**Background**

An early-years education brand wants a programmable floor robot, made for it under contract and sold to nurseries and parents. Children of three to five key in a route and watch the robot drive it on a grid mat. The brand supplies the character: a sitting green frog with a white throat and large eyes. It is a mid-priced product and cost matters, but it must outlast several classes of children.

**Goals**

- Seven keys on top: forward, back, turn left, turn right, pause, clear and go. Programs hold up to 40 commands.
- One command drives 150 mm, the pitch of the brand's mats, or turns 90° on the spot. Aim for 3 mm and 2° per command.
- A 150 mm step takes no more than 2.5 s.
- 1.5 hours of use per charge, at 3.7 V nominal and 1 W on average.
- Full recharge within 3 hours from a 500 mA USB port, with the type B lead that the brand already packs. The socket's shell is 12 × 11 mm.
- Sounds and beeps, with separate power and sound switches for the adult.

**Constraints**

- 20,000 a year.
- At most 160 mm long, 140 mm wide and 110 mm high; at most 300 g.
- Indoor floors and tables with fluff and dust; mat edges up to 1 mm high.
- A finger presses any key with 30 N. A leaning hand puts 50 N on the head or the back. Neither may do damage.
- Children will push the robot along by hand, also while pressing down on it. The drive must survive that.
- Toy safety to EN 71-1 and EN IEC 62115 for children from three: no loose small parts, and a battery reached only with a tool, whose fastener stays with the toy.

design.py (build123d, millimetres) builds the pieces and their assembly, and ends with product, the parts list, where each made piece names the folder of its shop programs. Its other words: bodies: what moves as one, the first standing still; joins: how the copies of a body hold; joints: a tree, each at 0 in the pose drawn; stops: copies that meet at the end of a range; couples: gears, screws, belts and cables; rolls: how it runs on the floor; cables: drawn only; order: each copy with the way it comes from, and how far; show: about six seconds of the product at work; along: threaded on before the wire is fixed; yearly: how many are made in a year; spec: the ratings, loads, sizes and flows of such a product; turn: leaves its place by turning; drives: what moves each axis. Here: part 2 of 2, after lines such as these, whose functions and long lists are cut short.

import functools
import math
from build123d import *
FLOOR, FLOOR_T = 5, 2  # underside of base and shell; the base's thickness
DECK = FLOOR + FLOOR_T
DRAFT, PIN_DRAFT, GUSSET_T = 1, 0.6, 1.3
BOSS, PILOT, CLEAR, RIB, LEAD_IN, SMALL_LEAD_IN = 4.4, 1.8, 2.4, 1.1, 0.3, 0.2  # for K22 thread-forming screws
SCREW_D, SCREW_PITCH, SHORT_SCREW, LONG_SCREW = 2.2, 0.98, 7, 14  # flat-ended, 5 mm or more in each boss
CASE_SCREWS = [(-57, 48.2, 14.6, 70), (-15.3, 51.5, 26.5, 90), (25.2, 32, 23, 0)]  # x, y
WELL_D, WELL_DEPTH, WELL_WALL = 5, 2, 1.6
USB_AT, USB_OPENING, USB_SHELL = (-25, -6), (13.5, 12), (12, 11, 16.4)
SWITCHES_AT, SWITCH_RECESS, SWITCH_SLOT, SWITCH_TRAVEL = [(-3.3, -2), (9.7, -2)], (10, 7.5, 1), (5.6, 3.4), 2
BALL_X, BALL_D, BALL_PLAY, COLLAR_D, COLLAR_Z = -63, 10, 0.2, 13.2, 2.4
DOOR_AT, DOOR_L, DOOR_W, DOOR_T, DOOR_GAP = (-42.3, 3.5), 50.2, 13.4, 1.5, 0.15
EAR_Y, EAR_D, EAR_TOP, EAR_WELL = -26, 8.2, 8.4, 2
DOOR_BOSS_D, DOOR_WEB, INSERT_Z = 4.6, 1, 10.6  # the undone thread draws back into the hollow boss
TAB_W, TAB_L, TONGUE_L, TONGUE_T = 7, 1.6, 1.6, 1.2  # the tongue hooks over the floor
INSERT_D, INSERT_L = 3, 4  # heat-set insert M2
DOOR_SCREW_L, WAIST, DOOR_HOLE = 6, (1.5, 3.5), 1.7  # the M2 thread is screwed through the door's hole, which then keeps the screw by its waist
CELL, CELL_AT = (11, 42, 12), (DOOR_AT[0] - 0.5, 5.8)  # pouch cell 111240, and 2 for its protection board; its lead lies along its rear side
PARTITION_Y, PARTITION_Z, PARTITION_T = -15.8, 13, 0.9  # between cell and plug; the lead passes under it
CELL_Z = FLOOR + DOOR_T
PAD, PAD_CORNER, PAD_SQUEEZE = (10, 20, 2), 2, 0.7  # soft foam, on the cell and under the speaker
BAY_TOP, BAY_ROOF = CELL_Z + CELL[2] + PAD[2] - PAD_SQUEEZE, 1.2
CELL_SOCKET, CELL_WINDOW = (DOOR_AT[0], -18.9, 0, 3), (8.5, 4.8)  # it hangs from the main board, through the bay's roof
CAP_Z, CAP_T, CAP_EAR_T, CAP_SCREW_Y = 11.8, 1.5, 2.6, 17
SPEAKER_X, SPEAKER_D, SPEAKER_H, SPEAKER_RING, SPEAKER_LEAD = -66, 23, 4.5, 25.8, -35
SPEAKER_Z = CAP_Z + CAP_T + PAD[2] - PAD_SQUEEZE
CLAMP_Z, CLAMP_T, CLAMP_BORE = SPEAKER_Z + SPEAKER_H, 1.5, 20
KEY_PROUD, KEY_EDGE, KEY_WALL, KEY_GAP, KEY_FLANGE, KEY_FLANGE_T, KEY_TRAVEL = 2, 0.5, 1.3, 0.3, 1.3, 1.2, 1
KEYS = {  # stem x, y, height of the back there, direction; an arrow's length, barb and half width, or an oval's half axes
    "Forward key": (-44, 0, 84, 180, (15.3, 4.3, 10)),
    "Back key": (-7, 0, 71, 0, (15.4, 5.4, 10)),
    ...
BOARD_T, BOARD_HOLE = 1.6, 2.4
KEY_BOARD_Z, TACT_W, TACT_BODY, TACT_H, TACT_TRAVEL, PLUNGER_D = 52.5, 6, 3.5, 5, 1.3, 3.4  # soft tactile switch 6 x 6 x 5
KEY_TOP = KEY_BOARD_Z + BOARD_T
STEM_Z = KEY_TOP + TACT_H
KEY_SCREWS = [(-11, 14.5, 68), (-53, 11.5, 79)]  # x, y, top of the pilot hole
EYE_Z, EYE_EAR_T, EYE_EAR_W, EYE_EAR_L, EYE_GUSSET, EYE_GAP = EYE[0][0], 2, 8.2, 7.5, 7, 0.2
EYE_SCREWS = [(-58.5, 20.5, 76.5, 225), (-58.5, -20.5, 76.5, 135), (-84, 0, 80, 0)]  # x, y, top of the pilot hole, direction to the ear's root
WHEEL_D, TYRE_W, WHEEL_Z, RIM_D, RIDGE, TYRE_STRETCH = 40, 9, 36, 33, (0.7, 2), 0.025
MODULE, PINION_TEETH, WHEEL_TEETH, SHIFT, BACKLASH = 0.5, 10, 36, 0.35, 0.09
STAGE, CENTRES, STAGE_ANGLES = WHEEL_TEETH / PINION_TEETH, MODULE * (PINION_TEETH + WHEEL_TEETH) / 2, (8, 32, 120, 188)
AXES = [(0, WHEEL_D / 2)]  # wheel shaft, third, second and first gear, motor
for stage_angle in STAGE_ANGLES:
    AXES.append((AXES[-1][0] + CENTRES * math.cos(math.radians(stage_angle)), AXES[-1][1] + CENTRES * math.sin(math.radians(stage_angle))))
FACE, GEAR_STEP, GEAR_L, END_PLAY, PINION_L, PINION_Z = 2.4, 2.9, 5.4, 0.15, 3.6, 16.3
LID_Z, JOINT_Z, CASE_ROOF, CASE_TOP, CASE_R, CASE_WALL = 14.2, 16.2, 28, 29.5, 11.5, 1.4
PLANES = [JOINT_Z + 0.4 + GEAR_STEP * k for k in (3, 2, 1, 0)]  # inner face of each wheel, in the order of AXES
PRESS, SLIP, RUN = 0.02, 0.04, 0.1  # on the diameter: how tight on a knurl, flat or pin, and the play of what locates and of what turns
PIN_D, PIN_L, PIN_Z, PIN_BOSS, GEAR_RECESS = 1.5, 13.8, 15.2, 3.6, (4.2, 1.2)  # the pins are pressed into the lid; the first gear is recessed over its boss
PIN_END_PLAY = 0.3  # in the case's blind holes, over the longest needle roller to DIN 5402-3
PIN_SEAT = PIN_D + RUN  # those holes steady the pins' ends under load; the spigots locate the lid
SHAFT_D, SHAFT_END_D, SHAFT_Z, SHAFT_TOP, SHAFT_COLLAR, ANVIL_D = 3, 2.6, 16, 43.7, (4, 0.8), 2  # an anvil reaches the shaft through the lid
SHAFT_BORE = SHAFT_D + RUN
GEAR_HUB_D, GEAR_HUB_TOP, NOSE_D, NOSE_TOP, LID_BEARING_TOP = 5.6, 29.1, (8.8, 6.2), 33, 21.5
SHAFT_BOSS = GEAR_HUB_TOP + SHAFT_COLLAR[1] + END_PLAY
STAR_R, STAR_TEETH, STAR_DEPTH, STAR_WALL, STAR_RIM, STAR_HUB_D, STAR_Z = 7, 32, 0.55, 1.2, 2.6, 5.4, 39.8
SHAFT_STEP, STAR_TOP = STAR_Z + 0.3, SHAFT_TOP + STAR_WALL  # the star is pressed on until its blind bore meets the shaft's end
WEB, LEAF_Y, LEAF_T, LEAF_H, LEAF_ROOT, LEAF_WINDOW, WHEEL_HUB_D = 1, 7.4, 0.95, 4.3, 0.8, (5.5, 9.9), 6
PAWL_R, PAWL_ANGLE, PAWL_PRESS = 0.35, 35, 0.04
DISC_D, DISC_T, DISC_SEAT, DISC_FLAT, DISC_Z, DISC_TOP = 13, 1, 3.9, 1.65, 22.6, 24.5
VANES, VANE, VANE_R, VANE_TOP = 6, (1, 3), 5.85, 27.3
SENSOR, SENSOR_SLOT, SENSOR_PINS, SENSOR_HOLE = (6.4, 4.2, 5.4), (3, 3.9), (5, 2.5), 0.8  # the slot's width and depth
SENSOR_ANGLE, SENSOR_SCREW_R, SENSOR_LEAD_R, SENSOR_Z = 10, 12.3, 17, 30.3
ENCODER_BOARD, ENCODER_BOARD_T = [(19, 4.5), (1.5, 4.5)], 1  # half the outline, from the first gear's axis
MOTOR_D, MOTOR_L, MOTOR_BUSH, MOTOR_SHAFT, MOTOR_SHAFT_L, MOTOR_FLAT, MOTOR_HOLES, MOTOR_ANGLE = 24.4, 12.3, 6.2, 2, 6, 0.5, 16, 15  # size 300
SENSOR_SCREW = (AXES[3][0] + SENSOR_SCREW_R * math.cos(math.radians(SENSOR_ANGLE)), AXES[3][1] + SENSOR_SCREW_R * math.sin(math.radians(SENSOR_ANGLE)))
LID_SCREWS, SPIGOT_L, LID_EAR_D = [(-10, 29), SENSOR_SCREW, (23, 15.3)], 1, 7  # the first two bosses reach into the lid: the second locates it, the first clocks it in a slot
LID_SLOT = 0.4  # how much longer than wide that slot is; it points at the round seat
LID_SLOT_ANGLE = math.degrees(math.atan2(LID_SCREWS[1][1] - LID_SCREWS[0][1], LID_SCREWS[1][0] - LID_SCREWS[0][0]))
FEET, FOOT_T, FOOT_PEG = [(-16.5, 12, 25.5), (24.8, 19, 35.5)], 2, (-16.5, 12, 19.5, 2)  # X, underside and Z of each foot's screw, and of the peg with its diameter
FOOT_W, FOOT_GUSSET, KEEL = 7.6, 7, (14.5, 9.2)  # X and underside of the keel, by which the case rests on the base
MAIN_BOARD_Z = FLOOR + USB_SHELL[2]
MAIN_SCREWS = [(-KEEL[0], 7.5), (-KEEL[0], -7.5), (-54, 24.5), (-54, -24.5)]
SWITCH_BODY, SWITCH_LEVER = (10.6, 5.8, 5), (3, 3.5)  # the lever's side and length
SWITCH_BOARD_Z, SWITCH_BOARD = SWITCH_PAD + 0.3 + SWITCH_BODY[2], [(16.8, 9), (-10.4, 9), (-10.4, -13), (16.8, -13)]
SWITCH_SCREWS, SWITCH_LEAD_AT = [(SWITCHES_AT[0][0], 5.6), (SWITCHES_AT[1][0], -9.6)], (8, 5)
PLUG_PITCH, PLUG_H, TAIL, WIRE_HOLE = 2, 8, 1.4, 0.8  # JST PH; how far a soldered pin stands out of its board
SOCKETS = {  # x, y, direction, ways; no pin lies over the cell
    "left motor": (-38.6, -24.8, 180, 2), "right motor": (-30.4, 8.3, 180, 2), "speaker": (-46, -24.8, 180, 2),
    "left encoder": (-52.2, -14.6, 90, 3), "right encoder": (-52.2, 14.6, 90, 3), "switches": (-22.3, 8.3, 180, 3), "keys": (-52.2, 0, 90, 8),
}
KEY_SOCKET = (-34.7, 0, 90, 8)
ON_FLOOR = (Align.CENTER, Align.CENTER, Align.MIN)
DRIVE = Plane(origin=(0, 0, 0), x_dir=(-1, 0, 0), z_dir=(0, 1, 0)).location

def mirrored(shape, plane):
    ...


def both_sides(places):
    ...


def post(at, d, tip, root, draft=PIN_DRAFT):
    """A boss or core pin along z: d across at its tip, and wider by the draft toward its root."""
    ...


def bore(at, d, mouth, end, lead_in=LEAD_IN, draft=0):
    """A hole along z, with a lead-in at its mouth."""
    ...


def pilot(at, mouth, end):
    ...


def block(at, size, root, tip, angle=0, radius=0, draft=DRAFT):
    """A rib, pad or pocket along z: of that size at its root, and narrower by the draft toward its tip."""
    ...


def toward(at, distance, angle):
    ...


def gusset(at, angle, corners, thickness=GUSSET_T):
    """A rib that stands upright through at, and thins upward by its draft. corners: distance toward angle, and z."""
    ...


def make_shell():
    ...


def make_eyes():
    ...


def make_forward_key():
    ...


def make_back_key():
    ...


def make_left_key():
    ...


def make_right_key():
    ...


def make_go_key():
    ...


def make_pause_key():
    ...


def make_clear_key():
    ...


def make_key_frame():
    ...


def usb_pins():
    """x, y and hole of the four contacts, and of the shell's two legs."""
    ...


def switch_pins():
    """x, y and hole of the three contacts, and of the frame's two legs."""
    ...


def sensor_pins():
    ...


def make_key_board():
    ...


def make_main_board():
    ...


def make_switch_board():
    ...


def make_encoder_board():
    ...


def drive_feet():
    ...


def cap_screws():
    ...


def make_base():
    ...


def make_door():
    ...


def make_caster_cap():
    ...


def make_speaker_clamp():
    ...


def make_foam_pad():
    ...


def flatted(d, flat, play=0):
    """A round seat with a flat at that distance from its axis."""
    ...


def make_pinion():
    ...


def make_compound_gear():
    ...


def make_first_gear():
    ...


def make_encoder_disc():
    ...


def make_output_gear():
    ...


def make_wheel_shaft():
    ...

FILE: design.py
def make_clutch_star():
    """A toothed cup over the wheel's hub, with a notch on +X; it stands on the closed end of its own hub."""
    face = STAR_TOP - STAR_Z
    with BuildPart() as star:
        with BuildSketch(Plane.XY.offset(face - STAR_WALL)):
            Polygon(*[toward((0, 0), STAR_R if k % 2 else STAR_R - STAR_DEPTH, 180 * k / STAR_TEETH) for k in range(2 * STAR_TEETH)], align=None)
        extrude(amount=STAR_WALL + STAR_RIM)
        add(post((0, 0), STAR_HUB_D, 0, face - STAR_WALL, DRAFT))
        add(post((0, 0), 2 * (STAR_R - STAR_DEPTH - STAR_WALL), face, face + STAR_RIM, DRAFT), mode=Mode.SUBTRACT)
        add(bore((0, 0), SHAFT_END_D - PRESS, face, STAR_WALL), mode=Mode.SUBTRACT)
    return star.part


def pawl():
    """The outline of the round-nosed tooth on the upper leaf, as it presses on both flanks of a notch of the star."""
    root, tip = STAR_R - STAR_DEPTH, toward((0, 0), STAR_R, 180 / STAR_TEETH)
    centre = root + (PAWL_R - PAWL_PRESS) * math.hypot(tip[0] - root, tip[1]) / tip[1]
    point, top = centre - PAWL_R / math.sin(math.radians(PAWL_ANGLE)), LEAF_Y + LEAF_T / 2
    half = (top - point) * math.tan(math.radians(PAWL_ANGLE))
    with BuildSketch() as outline:
        Polygon((0, point), (half, top), (-half, top), align=None)
        fillet(outline.vertices().sort_by(Axis.Y)[0], PAWL_R)
    return outline.sketch


def make_wheel():
    half, rim = TYRE_W / 2, RIM_D / 2
    inside, hub = rim - 1.5, (NOSE_TOP + END_PLAY - WHEEL_Z, STAR_Z - END_PLAY - WHEEL_Z)
    side = [(rim + RIDGE[0] - 0.05, RIDGE[1] / 2 - 0.4), (rim, RIDGE[1] / 2), (rim - 0.1, half), (inside + 0.1, half), (inside, WEB)]
    with BuildPart() as leaves:
        Cylinder(inside + 0.7, LEAF_H, align=ON_FLOOR)
        with BuildSketch() as windows:
            Circle(inside - 0.1)
            with GridLocations(0, 2 * LEAF_Y + LEAF_T, 1, 2):
                Rectangle(RIM_D, LEAF_T, mode=Mode.SUBTRACT)
            fillet(windows.vertices().filter_by(lambda v: abs(v.Y) > 1), LEAF_ROOT)
        extrude(amount=LEAF_H, taper=-0.5, mode=Mode.SUBTRACT)
        with BuildSketch():
            add(pawl())
            mirror(about=Plane.XZ)
        extrude(amount=LEAF_H)
    with BuildPart() as wheel:
        with BuildSketch(Plane.XZ):
            Polygon((rim + RIDGE[0], 0), *side, (0, WEB), (0, -WEB), *[(r, -z) for r, z in reversed(side)], align=None)
        revolve(axis=Axis.Z)
        with BuildSketch():
            with GridLocations(0, sum(LEAF_WINDOW), 1, 2):
                Rectangle(RIM_D, LEAF_WINDOW[1] - LEAF_WINDOW[0])
            Circle(inside, mode=Mode.INTERSECT)
        extrude(amount=WEB, both=True, mode=Mode.SUBTRACT)
        add(leaves.part)
        add([block((0, way * (LEAF_WINDOW[0] - 0.7)), (2 * inside - 0.4, RIB), 0, 1 - half, draft=PIN_DRAFT) for way in (1, -1)])
        add([post((0, 0), WHEEL_HUB_D, end, 0, DRAFT) for end in hub])
        add(bore((0, 0), SHAFT_BORE, *hub), mode=Mode.SUBTRACT)
    return wheel.part


def make_tyre():
    """Its bore is drawn free; stretched on the rim, the tread stands 0.3 higher"""
    half, rim, tread = TYRE_W / 2, RIM_D / 2 * (1 - TYRE_STRETCH), WHEEL_D / 2
    side = [(tread, half - 1.3), (tread - 0.7, half), (rim - 0.05, half), (rim, RIDGE[1] / 2), (rim + RIDGE[0], RIDGE[1] / 2 - 0.4)]
    with BuildPart() as tyre:
        with BuildSketch(Plane.XZ) as section:
            Polygon(*side, *[(r, -z) for r, z in reversed(side)], align=None)
            fillet(section.vertices().filter_by_position(Axis.X, tread - 0.8, tread + 1), 0.8)
        revolve(axis=Axis.Z)
    return tyre.part


def case_outline(radius):
    """The outline at that distance from the five axes."""
    with BuildSketch() as outline:
        Polygon(*AXES, align=None)
        offset(amount=radius)
    return outline.sketch


def right_gear_case():
    (rear_x, rear_y, _), (front_x, front_y, front_z) = FEET
    sensor, foot_end = toward(AXES[3], VANE_R, SENSOR_ANGLE), front_z + 2.8
    with BuildPart() as case:
        extrude(Plane.XY.offset(JOINT_Z) * case_outline(CASE_R), amount=CASE_TOP - JOINT_Z, taper=DRAFT)
        fillet(case.faces().sort_by(Axis.Z)[-1].edges(), 1.2)
        add(block((rear_x + 3.2, rear_y + FOOT_T / 2), (13, FOOT_T + 0.16), JOINT_Z, CASE_TOP - 1, draft=0.5))
        add(block((KEEL[0], KEEL[1] + 1), (CASE_WALL, 2), JOINT_Z, CASE_ROOF, draft=0.5))
        add(block((front_x, front_y + FOOT_T / 2), (FOOT_W, FOOT_T + 0.12), CASE_ROOF, foot_end, draft=0.5))
        brace = [(-1, CASE_ROOF), (FOOT_GUSSET, CASE_ROOF), (0.5, foot_end), (-1, foot_end)]
        add([gusset((front_x + side * (FOOT_W - GUSSET_T - 0.3) / 2, front_y + FOOT_T), 90, brace) for side in (1, -1)])
        add(post(AXES[0], NOSE_D[0], SHAFT_BOSS + CASE_WALL, CASE_ROOF, DRAFT))
        add(post(AXES[0], NOSE_D[1], NOSE_TOP, CASE_TOP, DRAFT))
        add([post(axis, PIN_BOSS + 0.6, SENSOR_Z, CASE_ROOF, 10) for axis in AXES[1:4]])
        add(block(sensor, (SENSOR[0] + 2.6, SENSOR[1] + 2.6), CASE_ROOF, SENSOR_Z, SENSOR_ANGLE, radius=1))
        add([post(place, BOSS + 0.3, SENSOR_Z if place == SENSOR_SCREW else CASE_ROOF + 0.2, JOINT_Z) for place in LID_SCREWS])
        extrude(Plane.XY.offset(JOINT_Z) * case_outline(CASE_R - CASE_WALL), amount=CASE_ROOF - JOINT_Z, taper=DRAFT, mode=Mode.SUBTRACT)
        add([post(place, BOSS, JOINT_Z, CASE_ROOF + 0.1, 0.5) for place in LID_SCREWS])
        add([post(place, BOSS, JOINT_Z - SPIGOT_L, JOINT_Z, 0) for place in LID_SCREWS[:2]])
        add(post(AXES[2], PIN_BOSS, PLANES[2] + GEAR_L + END_PLAY, CASE_TOP))
        add(post(AXES[3], DISC_SEAT + 0.7, DISC_TOP + END_PLAY, CASE_TOP))  # keeps the disc on its gear
        add(post(AXES[4], MOTOR_SHAFT, LID_Z + MOTOR_SHAFT_L + 0.3, CASE_TOP))  # keeps the pinion on its shaft
        add(block(sensor, (SENSOR[0] + 0.2, SENSOR[1] + 0.2), CASE_ROOF, SENSOR_Z, SENSOR_ANGLE, draft=-3), mode=Mode.SUBTRACT)
        mouths, ends = (JOINT_Z - SPIGOT_L, JOINT_Z - SPIGOT_L, JOINT_Z), (CASE_ROOF - 1, LID_Z + SHORT_SCREW + 1, CASE_ROOF - 1)
        add([*map(pilot, LID_SCREWS, mouths, ends), pilot(SENSOR_SCREW, SENSOR_Z, SENSOR_Z - SHORT_SCREW)], mode=Mode.SUBTRACT)
        tops = (CASE_ROOF, PLANES[2] + GEAR_L + END_PLAY, DISC_TOP + END_PLAY)
        add([bore(axis, PIN_SEAT, top, PIN_Z + PIN_L + PIN_END_PLAY) for axis, top in zip(AXES[1:4], tops)], mode=Mode.SUBTRACT)
        add(post(AXES[0], GEAR_HUB_D + 0.5, SHAFT_BOSS, CASE_ROOF - 1, DRAFT), mode=Mode.SUBTRACT)
        add(bore(AXES[0], SHAFT_BORE, SHAFT_BOSS, NOSE_TOP, SMALL_LEAD_IN), mode=Mode.SUBTRACT)
        add(foot_holes(), mode=Mode.SUBTRACT)
    return case.part


def foot_holes(reach=1):
    return [Solid.make_cylinder(d / 2, reach + FOOT_T + 0.2, Plane(origin=(x, y - reach, z), z_dir=(0, 1, 0))) for x, y, z, d in [*((*foot, CLEAR) for foot in FEET), (*FOOT_PEG[:3], FOOT_PEG[3] + 0.2)]]


def motor_screws():
    return [toward(AXES[4], MOTOR_HOLES / 2, MOTOR_ANGLE + turn) for turn in (90, -90)]


def lid_slot(width):
    """An oblong round the rear spigot, along the line to the front one."""
    with BuildSketch() as outline:
        with Locations(LID_SCREWS[0]):
            SlotCenterToCenter(LID_SLOT, width, rotation=LID_SLOT_ANGLE)
    return outline.sketch


def right_gear_lid():
    tops = [plane - END_PLAY for plane in (PLANES[1], PLANES[2], PLANES[3] + GEAR_RECESS[1])]
    with BuildPart() as lid:
        with BuildSketch(Plane.XY.offset(LID_Z)):
            add([case_outline(CASE_R), lid_slot(LID_EAR_D)])
            with Locations(LID_SCREWS[1]):
                Circle(LID_EAR_D / 2)
            with Locations(LID_SCREWS[2]):
                Circle(BOSS / 2 + 0.2)
        extrude(amount=JOINT_Z - LID_Z)
        extrude(Plane.XY.offset(JOINT_Z) * lid_slot(BOSS + SLIP), amount=-SPIGOT_L, mode=Mode.SUBTRACT)
        chamfer(lid.faces().sort_by(Axis.Z)[-1].inner_wires()[0].edges(), LEAD_IN)
        extrude(Plane.XY.offset(LID_Z) * lid_slot(CLEAR), amount=JOINT_Z - LID_Z, mode=Mode.SUBTRACT)
        add([post(axis, PIN_BOSS, top, LID_Z + 1) for axis, top in zip(AXES[1:4], tops)])
        add(post(AXES[0], SHAFT_BORE + 2.7, LID_BEARING_TOP, LID_Z + 1))
        add([bore(axis, PIN_D - PRESS, top, PIN_Z, SMALL_LEAD_IN) for axis, top in zip(AXES[1:4], tops)], mode=Mode.SUBTRACT)
        add([bore(AXES[0], SHAFT_BORE, LID_BEARING_TOP, SHAFT_Z - END_PLAY), post(AXES[0], ANVIL_D, LID_Z, JOINT_Z, 0)], mode=Mode.SUBTRACT)
        add(bore(AXES[4], MOTOR_BUSH + SLIP, LID_Z, JOINT_Z), mode=Mode.SUBTRACT)
        add(bore(LID_SCREWS[1], BOSS + SLIP, JOINT_Z, JOINT_Z - SPIGOT_L), mode=Mode.SUBTRACT)
        add([post(place, CLEAR, LID_Z, JOINT_Z, 0) for place in LID_SCREWS[1:]], mode=Mode.SUBTRACT)
        add([post(place, CLEAR - 0.2, LID_Z, JOINT_Z, 0) for place in motor_screws()], mode=Mode.SUBTRACT)
    return lid.part


def make_right_gear_case():
    return right_gear_case()


def make_left_gear_case():
    return mirrored(right_gear_case(), Plane.XY)


def make_right_gear_lid():
    return right_gear_lid()


def make_left_gear_lid():
    return mirrored(right_gear_lid(), Plane.XY)


# ---- Bought parts

def make_motor():
    with BuildPart() as motor:
        Cylinder(MOTOR_D / 2, MOTOR_L, align=(Align.CENTER, Align.CENTER, Align.MAX))
        fillet(motor.edges().filter_by(GeomType.CIRCLE), 0.6)
        add([post((0, 0), MOTOR_BUSH, 1.6, 0, 0), post((0, 0), MOTOR_BUSH, -MOTOR_L - 0.7, -MOTOR_L, 0)])
        add(block((MOTOR_D / 2, 0), (3, 6), -MOTOR_L + 0.7, -MOTOR_L + 3.2, draft=0))  # terminals
        add(post((0, 0), MOTOR_SHAFT + 0.05, -MOTOR_L + 1, 2, 0), mode=Mode.SUBTRACT)
        add([post((0, side * MOTOR_HOLES / 2), 2, -3, 0, 0) for side in (1, -1)], mode=Mode.SUBTRACT)
    return motor.part


def make_motor_rotor():
    with BuildPart() as rotor:
        add(post((0, 0), MOTOR_SHAFT, -MOTOR_L + 1.05, PINION_Z - LID_Z, 0))
        extrude(Plane.XY * flatted(MOTOR_SHAFT, MOTOR_FLAT), amount=MOTOR_SHAFT_L)
        chamfer(rotor.faces().sort_by(Axis.Z)[-1].edges(), SMALL_LEAD_IN)
    return rotor.part


def make_capacitor():
    with BuildPart() as capacitor:
        Cylinder(2, 1.8, align=ON_FLOOR)
        fillet(capacitor.edges().sort_by(Axis.Z)[-1], 0.7)
        with Locations((-1.2, -2.4, 0), (1.2, -2.4, 0)):
            Box(0.5, 3, 0.5, align=ON_FLOOR)
    return capacitor.part


def make_light_barrier():
    """It stands on its board, at z = 0."""
    with BuildPart() as sensor:
        Box(*SENSOR, align=ON_FLOOR)
        with Locations((0, 0, SENSOR[2] - SENSOR_SLOT[1])):
            Box(SENSOR_SLOT[0], SENSOR[1], SENSOR_SLOT[1], align=ON_FLOOR, mode=Mode.SUBTRACT)
        add([post((x, y), hole - 0.3, -ENCODER_BOARD_T - TAIL / 2, 0, 0) for x, y, hole in sensor_pins()])
    return sensor.part


def make_gear_pin():
    with BuildPart() as pin:
        Cylinder(PIN_D / 2, PIN_L, align=ON_FLOOR)
        chamfer(pin.edges().filter_by(GeomType.CIRCLE), 0.15)
    return pin.part


def make_ball():
    with BuildPart() as ball:
        Sphere(BALL_D / 2)
    return ball.part


def make_cell():
    with BuildPart() as cell:
        Box(*CELL, align=ON_FLOOR)
        fillet(cell.edges().filter_by(Axis.Y), 2)
    return cell.part


def make_speaker():
    with BuildPart() as speaker:
        with BuildSketch(Plane.XZ):
            r = SPEAKER_D / 2
            Polygon((0, 0), (6, 0), (6, 1.8), (r - 1, 2.8), (r, 2.8), (r, SPEAKER_H), (r - 1.6, SPEAKER_H), (4.5, 3), (0, 3.8), align=None)
        revolve(axis=Axis.Z)
    return speaker.part


def make_usb_socket():
    """USB 2.0 type B, upright; its mouth of 8.45 by 7.78 is at z = 0."""
    w, h, corner, depth = 8.45 / 2, 7.78 / 2, 1.6, 9
    with BuildPart() as socket:
        with BuildSketch():
            RectangleRounded(*USB_SHELL[:2], 0.5)
        extrude(amount=USB_SHELL[2])
        fillet(socket.faces().sort_by(Axis.Z)[0].edges(), 0.4)
        with BuildSketch():
            Polygon((w, h), (-w, h), (-w, corner - h), (corner - w, -h), (w - corner, -h), (w, corner - h), align=None)
        extrude(amount=depth, mode=Mode.SUBTRACT)
        chamfer(socket.faces().sort_by(Axis.Z)[0].inner_wires()[0].edges(), 0.45)
        add([gusset((0, 0), 0, [(side * (w + 0.5), 0), (side * (w - 0.5), 2), (side * (w + 0.5), 5)], 3.2) for side in (1, -1)])  # the springs that hold the plug
        add([block((x, y + math.copysign(0.3, y)), (1, 0.5), depth, 2, draft=0) for x, y, _ in usb_pins()[:4]])  # contacts
        add([post((x, y), hole - 0.3, USB_SHELL[2] + BOARD_T + TAIL, USB_SHELL[2] - 1, 0) for x, y, hole in usb_pins()[:4]])
    return socket.part


def make_usb_tongue():
    with BuildPart() as tongue:
        Box(5.6, 3.2, 8.3, align=ON_FLOOR)
        chamfer(tongue.faces().sort_by(Axis.Z)[0].edges(), 0.3)
    return tongue.part


def make_slide_switch():
    """It hangs under its board, from z = 0."""
    side, bottom = SWITCH_LEVER[0], -SWITCH_BODY[2]
    with BuildPart() as switch:
        Box(*SWITCH_BODY, align=(Align.CENTER, Align.CENTER, Align.MAX))
        add(block((0, 0), (side + 2.4 + 2 * SWITCH_TRAVEL, side + 1.1), bottom + 0.4, bottom + 2.5, draft=0), mode=Mode.SUBTRACT)
        add(block((0, 0), (side + 0.2 + SWITCH_TRAVEL, side + 0.1), bottom, bottom + 1, draft=0), mode=Mode.SUBTRACT)
        add([post((x, y), hole - 0.3, BOARD_T + TAIL, 0, 0) for x, y, hole in switch_pins()])
    return switch.part


def make_switch_lever():
    (side, length), bottom = SWITCH_LEVER, -SWITCH_BODY[2]
    with BuildPart() as lever:
        add(block((0, 0), (side, side), bottom - length, bottom + 1, draft=0))
        chamfer(lever.faces().sort_by(Axis.Z)[0].edges(), LEAD_IN)
        add(block((0, 0), (side + 2.4 + SWITCH_TRAVEL, side + 1), bottom + 0.45, bottom + 2.45, draft=0))
    return lever.part


def make_tactile_switch():
    with BuildPart() as switch:
        Box(TACT_W, TACT_W, TACT_BODY, align=ON_FLOOR)
        with GridLocations(TACT_W + 1, 4.5, 2, 2):
            Box(2, 0.7, 0.3, align=ON_FLOOR)
        add([post((0, 0), PLUNGER_D + 1.2, 2 - TACT_TRAVEL, 3, 0), post((0, 0), PLUNGER_D + 0.1, 2, TACT_BODY, 0)], mode=Mode.SUBTRACT)
    return switch.part


def make_plunger():
    with BuildPart() as plunger:
        add([post((0, 0), PLUNGER_D + 1.1, 2, 3, 0), post((0, 0), PLUNGER_D, 2, TACT_H, 0)])
    return plunger.part


def make_socket(ways):
    """An upright JST PH header with its plug in it."""
    length = PLUG_PITCH * (ways - 1)
    with BuildPart() as socket:
        Box(length + 3.9, 4.5, 6, align=ON_FLOOR)
        Box(length + 3.2, 3.4, PLUG_H, align=ON_FLOOR)
        with Locations((0, 2.25, 3)):
            Box(length / 2 + 0.5, 1, 3, align=ON_FLOOR, mode=Mode.SUBTRACT)  # keyway
    return socket.part


def make_screw(d, length, head_d, head_h, point):
    """A pan head with a cross recess; point: length and end diameter of its tip."""
    with BuildPart() as screw:
        with BuildSketch(Plane.XZ):
            with BuildLine():
                Polyline((0, head_h), (0, -length), (point[1] / 2, -length), (d / 2, point[0] - length), (d / 2, 0), (head_d / 2, 0), (head_d / 2, head_h / 2))
                TangentArc((head_d / 2, head_h / 2), (head_d / 2 - head_h / 2, head_h), tangent=(0, 1))
                Line((head_d / 2 - head_h / 2, head_h), (0, head_h))
            make_face()
        revolve(axis=Axis.Z)
        for plane in (Plane.XZ, Plane.YZ):
            with BuildSketch(plane):
                Polygon((-1.15, head_h), (-0.3, 0.4), (0.3, 0.4), (1.15, head_h), align=None)
            extrude(amount=0.27, both=True, mode=Mode.SUBTRACT)
    return screw.part

def make_door_screw():
    """A captive screw: its shank is waisted under the head."""
    with BuildPart() as screw:
        add(make_screw(2, DOOR_SCREW_L, 4, 1.6, (0.24, 1.5)))
        add(post((0, 0), 3, -WAIST[1], 0, 0), mode=Mode.SUBTRACT)
        add(post((0, 0), WAIST[0], -WAIST[1], 0, 0))
    return screw.part


def make_insert():
    with BuildPart() as insert:
        Cylinder(INSERT_D / 2, INSERT_L, align=(Align.CENTER, Align.CENTER, Align.MAX))
        Hole(1)
    return insert.part


def on_drive(side, at, z, angle=0):
    """The place of a piece on the right (1) or left (-1) drive, with its Z outward."""
    return DRIVE * Location((at[0], at[1], side * z), (0, 0, angle)) * Rotation(0 if side > 0 else 180, 0, 0)


def drive_point(side, at, z):
    return [-at[0], side * z, at[1]]


def from_below(at, z):
    return Location((at[0], at[1], z), (180, 0, 0))


def mesh_angles():
    """How far each gear is turned so that its teeth stand in the gaps of the one before."""
    angles = [0]
    for line in STAGE_ANGLES:
        angles.append(line + 180 + 180 / PINION_TEETH - (angles[-1] - line) * STAGE)
    return angles


SIDES = {"left": -1, "right": 1}
MAIN_TOP, SWITCH_TOP, ENCODER_TOP = MAIN_BOARD_Z + BOARD_T, SWITCH_BOARD_Z + BOARD_T, SENSOR_Z + ENCODER_BOARD_T

if __name__ == "__main__":
    turned, sides = mesh_angles(), SIDES.values()
    short_screw, long_screw = (make_screw(SCREW_D, length, 4, 1.6, (0.3, 1.6)) for length in (SHORT_SCREW, LONG_SCREW))
    motor_screw = make_screw(2, 4, 4, 1.6, (0.24, 1.5))
    wheel, tyre, shaft, output_gear, compound_gear, first_gear = make_wheel(), make_tyre(), make_wheel_shaft(), make_output_gear(), make_compound_gear(), make_first_gear()
    pinion, disc, pin, barrier, motor, rotor, capacitor = make_pinion(), make_encoder_disc(), make_gear_pin(), make_light_barrier(), make_motor(), make_motor_rotor(), make_capacitor()
    slide_switch, lever, tactile_switch, plunger = make_slide_switch(), make_switch_lever(), make_tactile_switch(), make_plunger()
    star, encoder_board, pad = make_clutch_star(), make_encoder_board(), make_foam_pad()
    socket = {ways: make_socket(ways) for ways in (2, 3, 8)}
    sockets = lambda count: [Location((x, y, MAIN_TOP), (0, 0, angle)) * socket[ways] for x, y, angle, ways in SOCKETS.values() if ways == count]
    on_can = lambda turn: Rotation(0, 0, 32 * turn) * Location((MOTOR_D / 2, 0, 3 - MOTOR_L), (0, 90, 90 - 90 * turn))
    assembly = Compound(children=[
        Location() * make_base(),  # Base-1
        Location() * make_shell(),  # Shell-1
        Location() * make_eyes(),  # Eyes-1
        Location() * make_door(),  # Door-1
        Location() * make_forward_key(),  # Forward key-1
        Location() * make_back_key(),  # Back key-1
        Location() * make_left_key(),  # Left key-1
        Location() * make_right_key(),  # Right key-1
        Location() * make_go_key(),  # Go key-1
        Location() * make_pause_key(),  # Pause key-1
        Location() * make_clear_key(),  # Clear key-1
        Location() * make_key_frame(),  # Key frame-1
        Location((0, 0, KEY_BOARD_Z)) * make_key_board(),  # Key board-1
        *[Location((x, y, KEY_TOP), (0, 0, 90)) * tactile_switch for x, y, *_ in KEYS.values()],  # Tactile switch
        *[Location((x, y, KEY_TOP)) * plunger for x, y, *_ in KEYS.values()],  # Switch plunger
        Location((0, 0, MAIN_BOARD_Z)) * make_main_board(),  # Main board-1
        Location((*USB_AT, FLOOR)) * make_usb_socket(),  # USB socket-1
        Location((*USB_AT, FLOOR + 0.7)) * make_usb_tongue(),  # USB tongue-1
        Location((0, 0, SWITCH_BOARD_Z)) * make_switch_board(),  # Switch board-1
        *[Location((x, y, SWITCH_BOARD_Z)) * slide_switch for x, y in SWITCHES_AT],  # Slide switch
        *[Location((x + SWITCH_TRAVEL / 2, y, SWITCH_BOARD_Z)) * lever for x, y in SWITCHES_AT],  # Switch lever
        *sockets(2),  # Two-way socket
        *sockets(3),  # Three-way socket
        from_below(CELL_SOCKET, MAIN_BOARD_Z) * Rotation(0, 0, CELL_SOCKET[2]) * socket[3],  # Three-way socket-4
        *sockets(8),  # Eight-way socket
        from_below(KEY_SOCKET, KEY_BOARD_Z) * Rotation(0, 0, KEY_SOCKET[2]) * socket[8],  # Eight-way socket-2
        Location((BALL_X, 0, BALL_D / 2)) * make_ball(),  # Ball-1
        Location() * make_caster_cap(),  # Caster cap-1
        Location((SPEAKER_X, 0, SPEAKER_Z)) * make_speaker(),  # Speaker-1
        Location() * make_speaker_clamp(),  # Speaker clamp-1
        Location((*CELL_AT, CELL_Z)) * make_cell(),  # Cell-1
        Location((*CELL_AT, BAY_TOP - PAD[2])) * pad,  # Foam pad-1
        Location((SPEAKER_X, 0, CAP_Z + CAP_T)) * pad,  # Foam pad-2
        DRIVE * make_left_gear_case(),  # Left gear case-1
        DRIVE * make_right_gear_case(),  # Right gear case-1
        DRIVE * make_left_gear_lid(),  # Left gear lid-1
        DRIVE * make_right_gear_lid(),  # Right gear lid-1
        *[on_drive(side, AXES[0], WHEEL_Z) * wheel for side in sides],  # Wheel
        *[on_drive(side, AXES[0], WHEEL_Z) * tyre for side in sides],  # Tyre
        *[on_drive(side, AXES[0], 0) * shaft for side in sides],  # Wheel shaft
        *[on_drive(side, AXES[0], STAR_TOP) * Rotation(180, 0, 0) * star for side in sides],  # Clutch star
        *[on_drive(side, AXES[0], PLANES[0], turned[0]) * output_gear for side in sides],  # Output gear
        *[on_drive(side, AXES[k], PLANES[k], turned[k]) * compound_gear for side in sides for k in (1, 2)],  # Compound gear
        *[on_drive(side, AXES[3], PLANES[3], turned[3]) * first_gear for side in sides],  # First gear
        *[on_drive(side, AXES[3], DISC_Z, turned[3]) * disc for side in sides],  # Encoder disc
        *[on_drive(side, AXES[4], PINION_Z, turned[4]) * pinion for side in sides],  # Pinion
        *[on_drive(side, axis, PIN_Z) * pin for side in sides for axis in AXES[1:4]],  # Gear pin
        *[on_drive(side, AXES[3], ENCODER_TOP, SENSOR_ANGLE) * Rotation(180, 0, 0) * encoder_board for side in sides],  # Encoder board
        *[on_drive(side, toward(AXES[3], VANE_R, SENSOR_ANGLE), SENSOR_Z, SENSOR_ANGLE) * Rotation(180, 0, 0) * barrier for side in sides],  # Light barrier
        *[on_drive(side, AXES[4], LID_Z, MOTOR_ANGLE) * motor for side in sides],  # Motor
        *[on_drive(side, AXES[4], LID_Z, turned[4]) * rotor for side in sides],  # Motor rotor
        *[on_drive(side, AXES[4], LID_Z, MOTOR_ANGLE) * on_can(turn) * capacitor for side in sides for turn in (1, -1)],  # Capacitor
        *[on_drive(side, place, JOINT_Z) * motor_screw for side in sides for place in motor_screws()],  # Motor screw
        *[on_drive(side, place, LID_Z) * Rotation(180, 0, 0) * short_screw for side in sides for place in LID_SCREWS],  # Lid screw
        *[Location((x, y, z + FOOT_T)) * short_screw for x, y, z in drive_feet()],  # Drive screw
        *[Location((x, y, MAIN_TOP)) * short_screw for x, y in MAIN_SCREWS],  # Board screw
        *[Location((x, y, SWITCH_TOP)) * short_screw for x, y in SWITCH_SCREWS],  # Board screw
        *[on_drive(side, SENSOR_SCREW, ENCODER_TOP) * short_screw for side in sides],  # Board screw
        *[Location((x, y, CLAMP_Z + CLAMP_T)) * long_screw for x, y in cap_screws()],  # Cap screw
        *[from_below(place, KEY_BOARD_Z) * long_screw for place in both_sides(KEY_SCREWS)],  # Key screw
        *[from_below(place, EYE_Z) * short_screw for place in EYE_SCREWS],  # Eye screw
        *[from_below(place, FLOOR + WELL_DEPTH) * short_screw for place in both_sides(CASE_SCREWS)],  # Case screw
        from_below((DOOR_AT[0], EAR_Y), FLOOR + EAR_WELL) * make_door_screw(),  # Door screw-1
        from_below((DOOR_AT[0], EAR_Y), INSERT_Z) * make_insert(),  # Door insert-1
    ])


def made(folder, material, finish):
    return {"folder": folder, "material": material, "finish": finish}


def bought(name, material, finish, grams):
    return {"bought": name, "material": material, "finish": finish, "grams": grams}


def copies(name, *numbers):
    return [f"{name}-{n}" for n in numbers]


def thread_former(length):
    return {**bought(f"thread-forming screw for plastics K22 x {length}, pan head, cross recess", "steel", "nickel", round(0.12 + 0.022 * length, 2)),
            "threads": [{"male": True, "d": SCREW_D, "pitch": -SCREW_PITCH, "from": [0, 0, 0], "to": [0, 0, -length]}]}


def into(socket):
    """Where a lead ends in its plug on the main board: point, direction, and the step from core to core."""
    x, y, angle, _ = SOCKETS[socket]
    return Vector(x, y, MAIN_TOP + PLUG_H), Vector(DOWN), Vector(*toward((0, 0), PLUG_PITCH, angle), 0)


def lead(d, colours, end, way, spread=None):
    """The cores of one lead, side by side, along a way of points and directions to its end. spread: their pitch where they begin, or the step from core to core there."""
    stations, across = [end], end[2]
    for k, (point, direction) in reversed(list(enumerate(way))):
        direction = Vector(direction).normalized()
        across = (across - direction * across.dot(direction)).normalized()
        first = spread if isinstance(spread, Vector) else across * (spread or d + 0.05)
        stations.insert(0, (Vector(point), direction, across * (d + 0.05) if k else first))
    core = lambda k: [["frame", list(point + step * (k - (len(colours) - 1) / 2)), list(direction)] for point, direction, step in stations]
    return [{"d": d, "finish": f"{colour} plastic", "through": core(k)} for k, colour in enumerate(colours)]


GREEN, WHITE, ORANGE, BLUE, BLACK, NATURAL = "#93c23f plastic", "#f1f0f5 plastic", "#f07c2e plastic", "#2b7fd8 plastic", "#1c1c1e plastic", "#ebe7d8 plastic"
UP, DOWN = [0, 0, 1], [0, 0, -1]
STEP = 150  # how far one command drives it
MOTOR_NAME, TACT_NAME, SLIDE_NAME, USB_NAME = "DC motor size 300, 3.7 V, 6000 rpm, 0.35 A stalled, shaft with a flat", "soft tactile switch 6 x 6 x 5 with a silicone dome, 3 N, makes at 0.7 of its 1.3 travel", "slide switch SPDT 10.6 x 5.8 x 5, lever 3 x 3, travel 2, 12 V 0.3 A", "USB type B socket, upright, plain shell 12 x 11"
bodies, joints, couples, drives, stops, cables, drive_steps = {"frame": ["Base-1"]}, [], [], [], [], [], []
joins = [["Door insert-1", "Base-1", "press"]]  # the knurled insert is melted in
joins += [["Foam pad-1", "Base-1", "glue"], ["USB socket-1", "Main board-1", "solder"], ["Eight-way socket-1", "Main board-1", "solder"], ["Eight-way socket-2", "Key board-1", "solder"]]
joins += [[copy, "Main board-1", "solder"] for copy in copies("Two-way socket", 1, 2, 3) + copies("Three-way socket", 1, 2, 3, 4)]
joins += [[copy, "Switch board-1", "solder"] for copy in copies("Slide switch", 1, 2)]

for n, (name, side) in enumerate(SIDES.items(), 1):
    case, lid, inward, outward = f"{name.title()} gear case-1", f"{name.title()} gear lid-1", [0, -side, 0], [0, side, 0]
    third, second = copies("Compound gear", 2 * n - 1, 2 * n)
    pins = copies("Gear pin", 3 * n - 2, 3 * n - 1, 3 * n)
    train = {
        f"{name} wheel": [f"Output gear-{n}", f"Wheel shaft-{n}", f"Clutch star-{n}", f"Wheel-{n}", f"Tyre-{n}"],  # under overload wheel and tyre turn on the shaft
        f"{name} third gear": [third],
        f"{name} second gear": [second],
        f"{name} first gear": [f"First gear-{n}", f"Encoder disc-{n}"],
        f"{name} rotor": [f"Pinion-{n}", f"Motor rotor-{n}"],
    }
    bodies.update(train)
    joints += [{"name": body, "type": "hinge", "on": "frame", "moves": body, "at": drive_point(side, axis, plane), "axis": [0, 1, 0]} for body, axis, plane in zip(train, AXES, [*PLANES, JOINT_Z])]
    couples += [{"follows": fast, "drive": slow, "ratio": -STAGE, "between": [train[fast][0], train[slow][0]]} for slow, fast in zip(train, list(train)[1:])]
    drives.append({"joint": f"{name} wheel", "by": [f"Motor-{n}", f"Motor rotor-{n}"], "rated": 0.02, "peak": 0.06, "speed": 215, "brake": False})
    joins += [[f"{a}-{n}", f"{b}-{n}", "press"] for a, b in (("Output gear", "Wheel shaft"), ("Clutch star", "Wheel shaft"), ("Tyre", "Wheel"), ("Pinion", "Motor rotor"))]
    joins += [[copy, f"Motor-{n}", "solder"] for copy in copies("Capacitor", 2 * n - 1, 2 * n)]
    joins += [[f"Light barrier-{n}", f"Encoder board-{n}", "solder"], *([pin, lid, "press"] for pin in pins)]
    drive_steps += [
        {"group": f"{name} motor", "steps": [
            {"put": [f"Motor-{n}", f"Motor rotor-{n}"]},
            {"put": copies("Capacitor", 2 * n - 1, 2 * n), "from": [-1, 0, 0.3], "travel": 15}]},
        {"group": f"{name} shaft", "steps": [{"put": [f"Wheel shaft-{n}"]}, {"put": [f"Output gear-{n}"], "from": inward, "travel": 18}]},
        {"group": f"{name} encoder", "steps": [{"put": [f"Encoder board-{n}"]}, {"put": [f"Light barrier-{n}"], "from": inward, "travel": 8}]},
        {"group": f"{name} tyred wheel", "steps": [{"put": [f"Wheel-{n}"]}, {"put": [f"Tyre-{n}"], "from": outward, "travel": 12}, {"put": [f"Clutch star-{n}"], "from": outward, "travel": 12}]},
        {"group": f"{name} drive", "steps": [  # the train is stacked on the lid's pins
            {"put": [lid]},
            {"put": pins, "from": outward, "travel": 18},
            {"put": [f"@{name} motor"], "from": inward, "travel": 15},
            {"put": copies("Motor screw", 2 * n - 1, 2 * n), "from": outward, "travel": 20},
            *({"put": [piece], "from": outward, "travel": 18} for piece in (f"Pinion-{n}", f"First gear-{n}", second, f"Encoder disc-{n}", third, f"@{name} shaft")),
            {"put": [case], "from": outward, "travel": 30},
            {"put": copies("Lid screw", 3 * n - 2, 3 * n - 1, 3 * n), "from": inward, "travel": 22},
            {"put": [f"@{name} tyred wheel"], "from": outward, "travel": 16},
            {"put": [f"@{name} encoder"], "from": outward, "travel": 22},
            {"put": [f"Board screw-{6 + n}"], "from": outward, "travel": 22}]},
    ]

for n, (name, (x, y, *_)) in enumerate(KEYS.items(), 1):
    joint = name.lower()
    bodies[joint] = [f"{name}-1", f"Switch plunger-{n}"]
    joints.append({"name": joint, "type": "slide", "on": "frame", "moves": joint, "at": [x, y, STEM_Z], "axis": DOWN, "range": [0, KEY_TRAVEL], "holds_by": [f"Tactile switch-{n}", f"Switch plunger-{n}"]})  # the switch's dome lifts the key back
    stops += [{"joint": joint, "at": 0, "between": [f"Switch plunger-{n}", f"Tactile switch-{n}"]}, {"joint": joint, "at": KEY_TRAVEL, "between": [f"{name}-1", "Key frame-1"]}]
    joins += [[f"{name}-1", f"Switch plunger-{n}", "rests"], [f"Tactile switch-{n}", "Key board-1", "solder"]]  # upside down, a key lifts off its plunger until its flange meets the shell

for n, (joint, (x, y)) in enumerate(zip(("power switch", "sound switch"), SWITCHES_AT), 1):
    unit = [f"Slide switch-{n}", f"Switch lever-{n}"]
    bodies[joint] = [unit[1]]
    joints.append({"name": joint, "type": "slide", "on": "frame", "moves": joint, "at": [x, y, SWITCH_BOARD_Z - SWITCH_BODY[2] + 1.5], "axis": [-1, 0, 0], "range": [0, SWITCH_TRAVEL], "holds_by": unit})
    stops += [{"joint": joint, "at": end, "between": unit} for end in (0, SWITCH_TRAVEL)]

bodies["ball"] = ["Ball-1"]
joints.append({"name": "caster", "type": "ball", "on": "frame", "moves": "ball", "at": [BALL_X, 0, BALL_D / 2], "axis": UP, "range": [-180, 180], "slack": True})  # it rolls without end

# Rails: VBUS, 5 V 0.26 A, from the USB socket to the charger and its two lamps; VBAT, 3.7 V, from the protected cell by its own lead (plus, minus, thermistor) and a 1 A resettable fuse;
# VCC, 3.7 V 0.9 A at the most, from VBAT through a MOSFET that the power switch works; it cuts the controller and both motors. Both slide switches: a three-core lead.
# Each motor: a bridge of four MOSFETs (4 A) with a gate line each, by a two-core lead; the controller brakes it, and by a shunt limits it to 0.13 A, the drive's peak torque.
# Each light barrier: 11 mA during a run, and an input of the controller, by a three-core lead.
# Keys: seven inputs, by the eight-way ribbon; the go key halts a run. Speaker: a transistor, by a two-core lead
for name, side in SIDES.items():
    along = lambda angle: (-math.cos(math.radians(angle)), 0, math.sin(math.radians(angle)))
    terminals = drive_point(side, toward(AXES[4], MOTOR_D / 2 + 1.5, MOTOR_ANGLE), LID_Z - MOTOR_L + 2)
    way = [((-25, 6, 44), (-1, 0.4, 0)), ((-30, 8.3, 38), DOWN)] if side > 0 else [((-27, -8, 40), (-1, -0.6, -0.2)), ((-36, -19, 36.5), (-0.5, -1, -0.1))]
    cables += lead(1, ("red", "black"), into(f"{name} motor"), [(terminals, along(MOTOR_ANGLE)), *way], 1.8)
    pads = drive_point(side, toward(AXES[3], SENSOR_LEAD_R, SENSOR_ANGLE), SENSOR_Z)
    cables += lead(0.6, ("red", "yellow", "black"), into(f"{name} encoder"), [
        (pads, (0, -side, 0)), ((-37, side * 22, 43), (-1, -side * 0.6, 0.2)), ((-47, side * 16, 41), (-1, -side * 0.3, -0.7))], Vector(along(SENSOR_ANGLE + 90)) * -side * PLUG_PITCH)
cables += lead(0.7, ("red", "black", "green"), into("switches"), [
    ((*SWITCH_LEAD_AT, SWITCH_TOP), UP), ((2, 9, 19.5), (-1, 0.5, 0)), ((-11, 13, 18), (-1, 0, 0)), ((-17.5, 13, 24), UP), ((-17.5, 13, 32), UP), ((-20, 10.7, 36), (-1, -1, 0))], Vector(0, PLUG_PITCH, 0))
cell_side = CELL_AT[0] + CELL[0] / 2 + 0.5
cables += lead(0.8, ("red", "black", "white"), (Vector(*CELL_SOCKET[:2], MAIN_BOARD_Z - PLUG_H), Vector(UP), Vector(PLUG_PITCH, 0, 0)), [  # it is as long as the cell, which lies outside while it is plugged
    ((cell_side, CELL_AT[1] + CELL[1] / 2 - 1, 9), (0, -1, 0)), ((cell_side, PARTITION_Y, 9), (0, -1, 0)), ((-39.6, CELL_SOCKET[1], 9.3), (-1, 0, 0.3))])
cables += lead(0.8, ("blue", "white"), into("speaker"), [
    *(((*toward((SPEAKER_X, 0), r, SPEAKER_LEAD), SPEAKER_Z + 0.9), (*toward((0, 0), 1, SPEAKER_LEAD), 0)) for r in (6, 12.5)),
    ((-53.8, -11, 16), (-0.2, -1, 0.1)), ((-59.5, -16, 17.5), (-0.5, -0.8, 0.7)), ((-60.5, -21, 25), (0.1, -0.2, 1)), ((-53, -24, 35.5), (1, -0.2, 0.2))])
BACK, AHEAD = [1, 0, 0], [-1, 0, 0]
cables += lead(1, ("red", *["grey"] * 7), into("keys"), [  # 160 long, so that the shell lies beside the base while it is plugged; its creases fold it into the throat
    ((*KEY_SOCKET[:2], KEY_BOARD_Z - PLUG_H), DOWN), ((-40.5, 0, 39), AHEAD), ((-52, 0, 45), (-1, 0, 0.6)), ((-66, 0, 55), AHEAD), ((-86, 0, 55), AHEAD), ((-90, 0, 51), DOWN), ((-86, 0, 47), BACK),
    ((-68, 0, 47), BACK), ((-64, 0, 43), DOWN), ((-68, 0, 39), AHEAD), ((-80, 0, 39), AHEAD), ((-84, 0, 35), DOWN), ((-80, 0, 31), BACK), ((-68, 0, 31), BACK), ((-56.5, 0, 35.5), BACK)], PLUG_PITCH)

product = {
    "name": "Programmable floor robot",
    "yearly": 20000,
    "pieces": {
        "Base": made("base", "ABS", WHITE),
        "Shell": made("shell", "ABS", GREEN),
        "Eyes": made("eyes", "ABS", GREEN),
        "Door": made("door", "ABS", WHITE),
        **{name: made(name.lower().replace(" ", "_"), "ABS", {"Go key": "#7fc552 plastic", "Pause key": BLUE, "Clear key": BLUE}.get(name, ORANGE)) for name in KEYS},
        "Key frame": made("key_frame", "ABS", WHITE),
        "Key board": made("key_board", "FR4", "green"),
        "Main board": made("main_board", "FR4", "green"),
        "Switch board": made("switch_board", "FR4", "green"),
        "Encoder board": made("encoder_board", "FR4", "green"),
        "Caster cap": made("caster_cap", "acetal (POM)", NATURAL),
        "Speaker clamp": made("speaker_clamp", "ABS", WHITE),
        "Foam pad": made("foam_pad", "foam", "black foam"),
        "Left gear case": made("left_gear_case", "ABS", BLACK),
        "Right gear case": made("right_gear_case", "ABS", BLACK),
        "Left gear lid": made("left_gear_lid", "ABS", BLACK),
        "Right gear lid": made("right_gear_lid", "ABS", BLACK),
        "Wheel": made("wheel", "acetal (POM)", BLACK),
        "Tyre": made("tyre", "rubber NR", "black rubber"),
        "Wheel shaft": made("wheel_shaft", "cold-heading steel C10C", "nickel"),
        "Clutch star": made("clutch_star", "PA6", BLACK),
        "Output gear": made("output_gear", "acetal (POM)", NATURAL),
        "Compound gear": made("compound_gear", "acetal (POM)", NATURAL),
        "First gear": made("first_gear", "acetal (POM)", NATURAL),
        "Pinion": made("pinion", "acetal (POM)", NATURAL),
        "Encoder disc": made("encoder_disc", "acetal (POM)", BLACK),
        "Motor": {**bought(MOTOR_NAME, "steel", "zinc steel", 21), "threads": [{"male": False, "d": 2, "pitch": 0.4, "from": [0, side * MOTOR_HOLES / 2, 0], "to": [0, side * MOTOR_HOLES / 2, -3]} for side in (1, -1)]},
        "Motor rotor": bought(MOTOR_NAME, "steel", "steel", 0.5),
        "Capacitor": bought("ceramic capacitor 100 nF 50 V", "ceramic", "#c8822a plastic", 0.1),
        "Light barrier": bought("slotted photo-interrupter RPI-352, 3 mm gap", "plastic", BLACK, 0.3),
        "Gear pin": bought(f"needle roller DIN 5402-3, {PIN_D} x {PIN_L}, length h13", "steel", "steel", 0.19),
        "Ball": {"bought": "BALL 10", "finish": "chrome"},
        "Cell": bought("lithium polymer cell 111240, 3.7 V 500 mAh, 42 long with protection board and thermistor, lead with PH plug", "aluminium", "aluminium", 11),
        "Speaker": bought("speaker 23 mm, 8 ohm 0.25 W", "plastic", BLACK, 3),
        "USB socket": bought(USB_NAME, "steel", "nickel", 3),
        "USB tongue": bought(USB_NAME, "plastic", WHITE, 0.3),
        "Slide switch": bought(SLIDE_NAME, "steel", "nickel", 0.7),
        "Switch lever": bought(SLIDE_NAME, "plastic", BLACK, 0.05),
        "Tactile switch": bought(TACT_NAME, "plastic", BLACK, 0.2),
        "Switch plunger": bought(TACT_NAME, "plastic", BLACK, 0.05),
        "Two-way socket": bought("JST PH header, 2 ways, 2 A, with plug", "plastic", NATURAL, 0.25),
        "Three-way socket": bought("JST PH header, 3 ways, 2 A, with plug", "plastic", NATURAL, 0.35),
        "Eight-way socket": bought("JST PH header, 8 ways, 2 A, with plug", "plastic", NATURAL, 0.8),
        **{name: thread_former(SHORT_SCREW) for name in ("Lid screw", "Drive screw", "Board screw", "Eye screw", "Case screw")},
        **{name: thread_former(LONG_SCREW) for name in ("Cap screw", "Key screw")},
        "Motor screw": {"bought": "ISO7045 M2x4"},  # with a locking patch
        "Door screw": {**bought("captive screw M2 x 6, pan head, cross recess, waisted to 1.5", "steel", "nickel", 0.25),
                       "threads": [{"male": True, "d": 2, "pitch": 0.4, "from": [0, 0, -WAIST[1]], "to": [0, 0, -DOOR_SCREW_L]}]},
        "Door insert": {"bought": "INSERT M2x4"},
    },
    "bodies": bodies,
    "joins": joins,
    "joints": joints,
    "stops": stops,
    "couples": couples,
    "drives": drives,
    "rolls": {"along": [-1, 0, 0], "wheels": [["left wheel", "Tyre-1"], ["right wheel", "Tyre-2"]]},  # it also turns on the spot, with its wheels running against each other
    "cables": cables,
    "order": [
        *drive_steps,
        {"group": "main board", "steps": [
            {"put": ["Main board-1"]},
            {"put": ["USB socket-1", "USB tongue-1"], "from": DOWN, "travel": 10},
            {"put": ["Three-way socket-4"], "from": DOWN, "travel": 10},
            {"put": [*copies("Two-way socket", 1, 2, 3), *copies("Three-way socket", 1, 2, 3), "Eight-way socket-1"], "from": UP, "travel": 10}]},
        {"group": "switch board", "steps": [
            {"put": ["Switch board-1"]},
            *({"put": [f"Slide switch-{n}", f"Switch lever-{n}"], "from": DOWN, "travel": 10} for n in (1, 2))]},
        {"group": "key board", "steps": [
            {"put": ["Key board-1"]},
            *({"put": [f"Tactile switch-{n}", f"Switch plunger-{n}"], "from": UP, "travel": 10} for n in range(1, len(KEYS) + 1)),
            {"put": ["Eight-way socket-2"], "from": DOWN, "travel": 10}]},
        {"group": "top", "steps": [
            {"put": ["Shell-1"]},
            {"put": ["Eyes-1"], "from": DOWN, "travel": 95},
            {"put": copies("Eye screw", 1, 2, 3), "from": DOWN, "travel": 75},
            {"put": [f"{name}-1" for name in KEYS], "from": DOWN, "travel": 85},
            {"put": ["Key frame-1"], "from": DOWN, "travel": 75},
            {"put": ["@key board"], "from": DOWN, "travel": 60},
            {"put": copies("Key screw", 1, 2, 3, 4), "from": DOWN, "travel": 65}]},
        {"put": ["Base-1"]},
        {"put": ["Door insert-1"], "from": DOWN, "travel": 15},
        {"put": ["Ball-1"], "from": UP, "travel": 70},
        {"put": ["Caster cap-1"], "from": UP, "travel": 60},
        {"put": ["Foam pad-2"], "from": UP, "travel": 60},
        {"put": ["Speaker-1"], "from": UP, "travel": 60},
        {"put": ["Speaker clamp-1"], "from": UP, "travel": 60},
        {"put": copies("Cap screw", 1, 2), "from": UP, "travel": 60},
        {"put": ["@main board"], "from": UP, "travel": 65},
        {"put": ["@switch board"], "from": UP, "travel": 65},
        {"put": copies("Board screw", *range(1, 7)), "from": UP, "travel": 55},
        *({"put": [f"@{name} drive"], "from": UP, "travel": 70} for name in SIDES),
        {"put": copies("Drive screw", 1, 2, 3, 4), "from": UP, "travel": 60},
        {"put": ["@top"], "from": UP, "travel": 70},
        {"put": copies("Case screw", *range(1, 7)), "from": DOWN, "travel": 15},
        {"put": ["Foam pad-1"], "from": DOWN, "travel": 20},
        {"put": ["Cell-1"], "from": DOWN, "travel": 20},
        {"put": ["Door-1"], "turn": {"at": [DOOR_AT[0], DOOR_AT[1] + DOOR_L / 2 + TAB_L + 0.4, DECK], "axis": [1, 0, 0], "angle": 20}, "path": [[0, -1.4, -0.5], [0, 0, -15]]},
        {"put": ["Door screw-1"], "from": DOWN, "travel": 15},
    ],
    "show": [
        *({"move": {f"{name} key": depth}, "seconds": 0.15} for name in ("clear", "forward", "pause", "back", "go") for depth in (KEY_TRAVEL, 0)),
        {"move": {"roll": STEP}, "seconds": 2},
        {"move": {"roll": STEP}, "seconds": 0.5},
        {"move": {"roll": 0}, "seconds": 2},
    ],
    "spec": {
        "size": [141, 123, 97],
        "grams": 250,
        "volts": 3.7,
        "watts": 1,
        "run_hours": 1.5,
        "loads": [{"on": "Go key-1", "newtons": 30, "way": DOWN}, {"on": "Eyes-1", "newtons": 50, "way": DOWN}, {"on": "Shell-1", "newtons": 50, "way": DOWN, "at": [-35, 12, 80]}],
    },
}
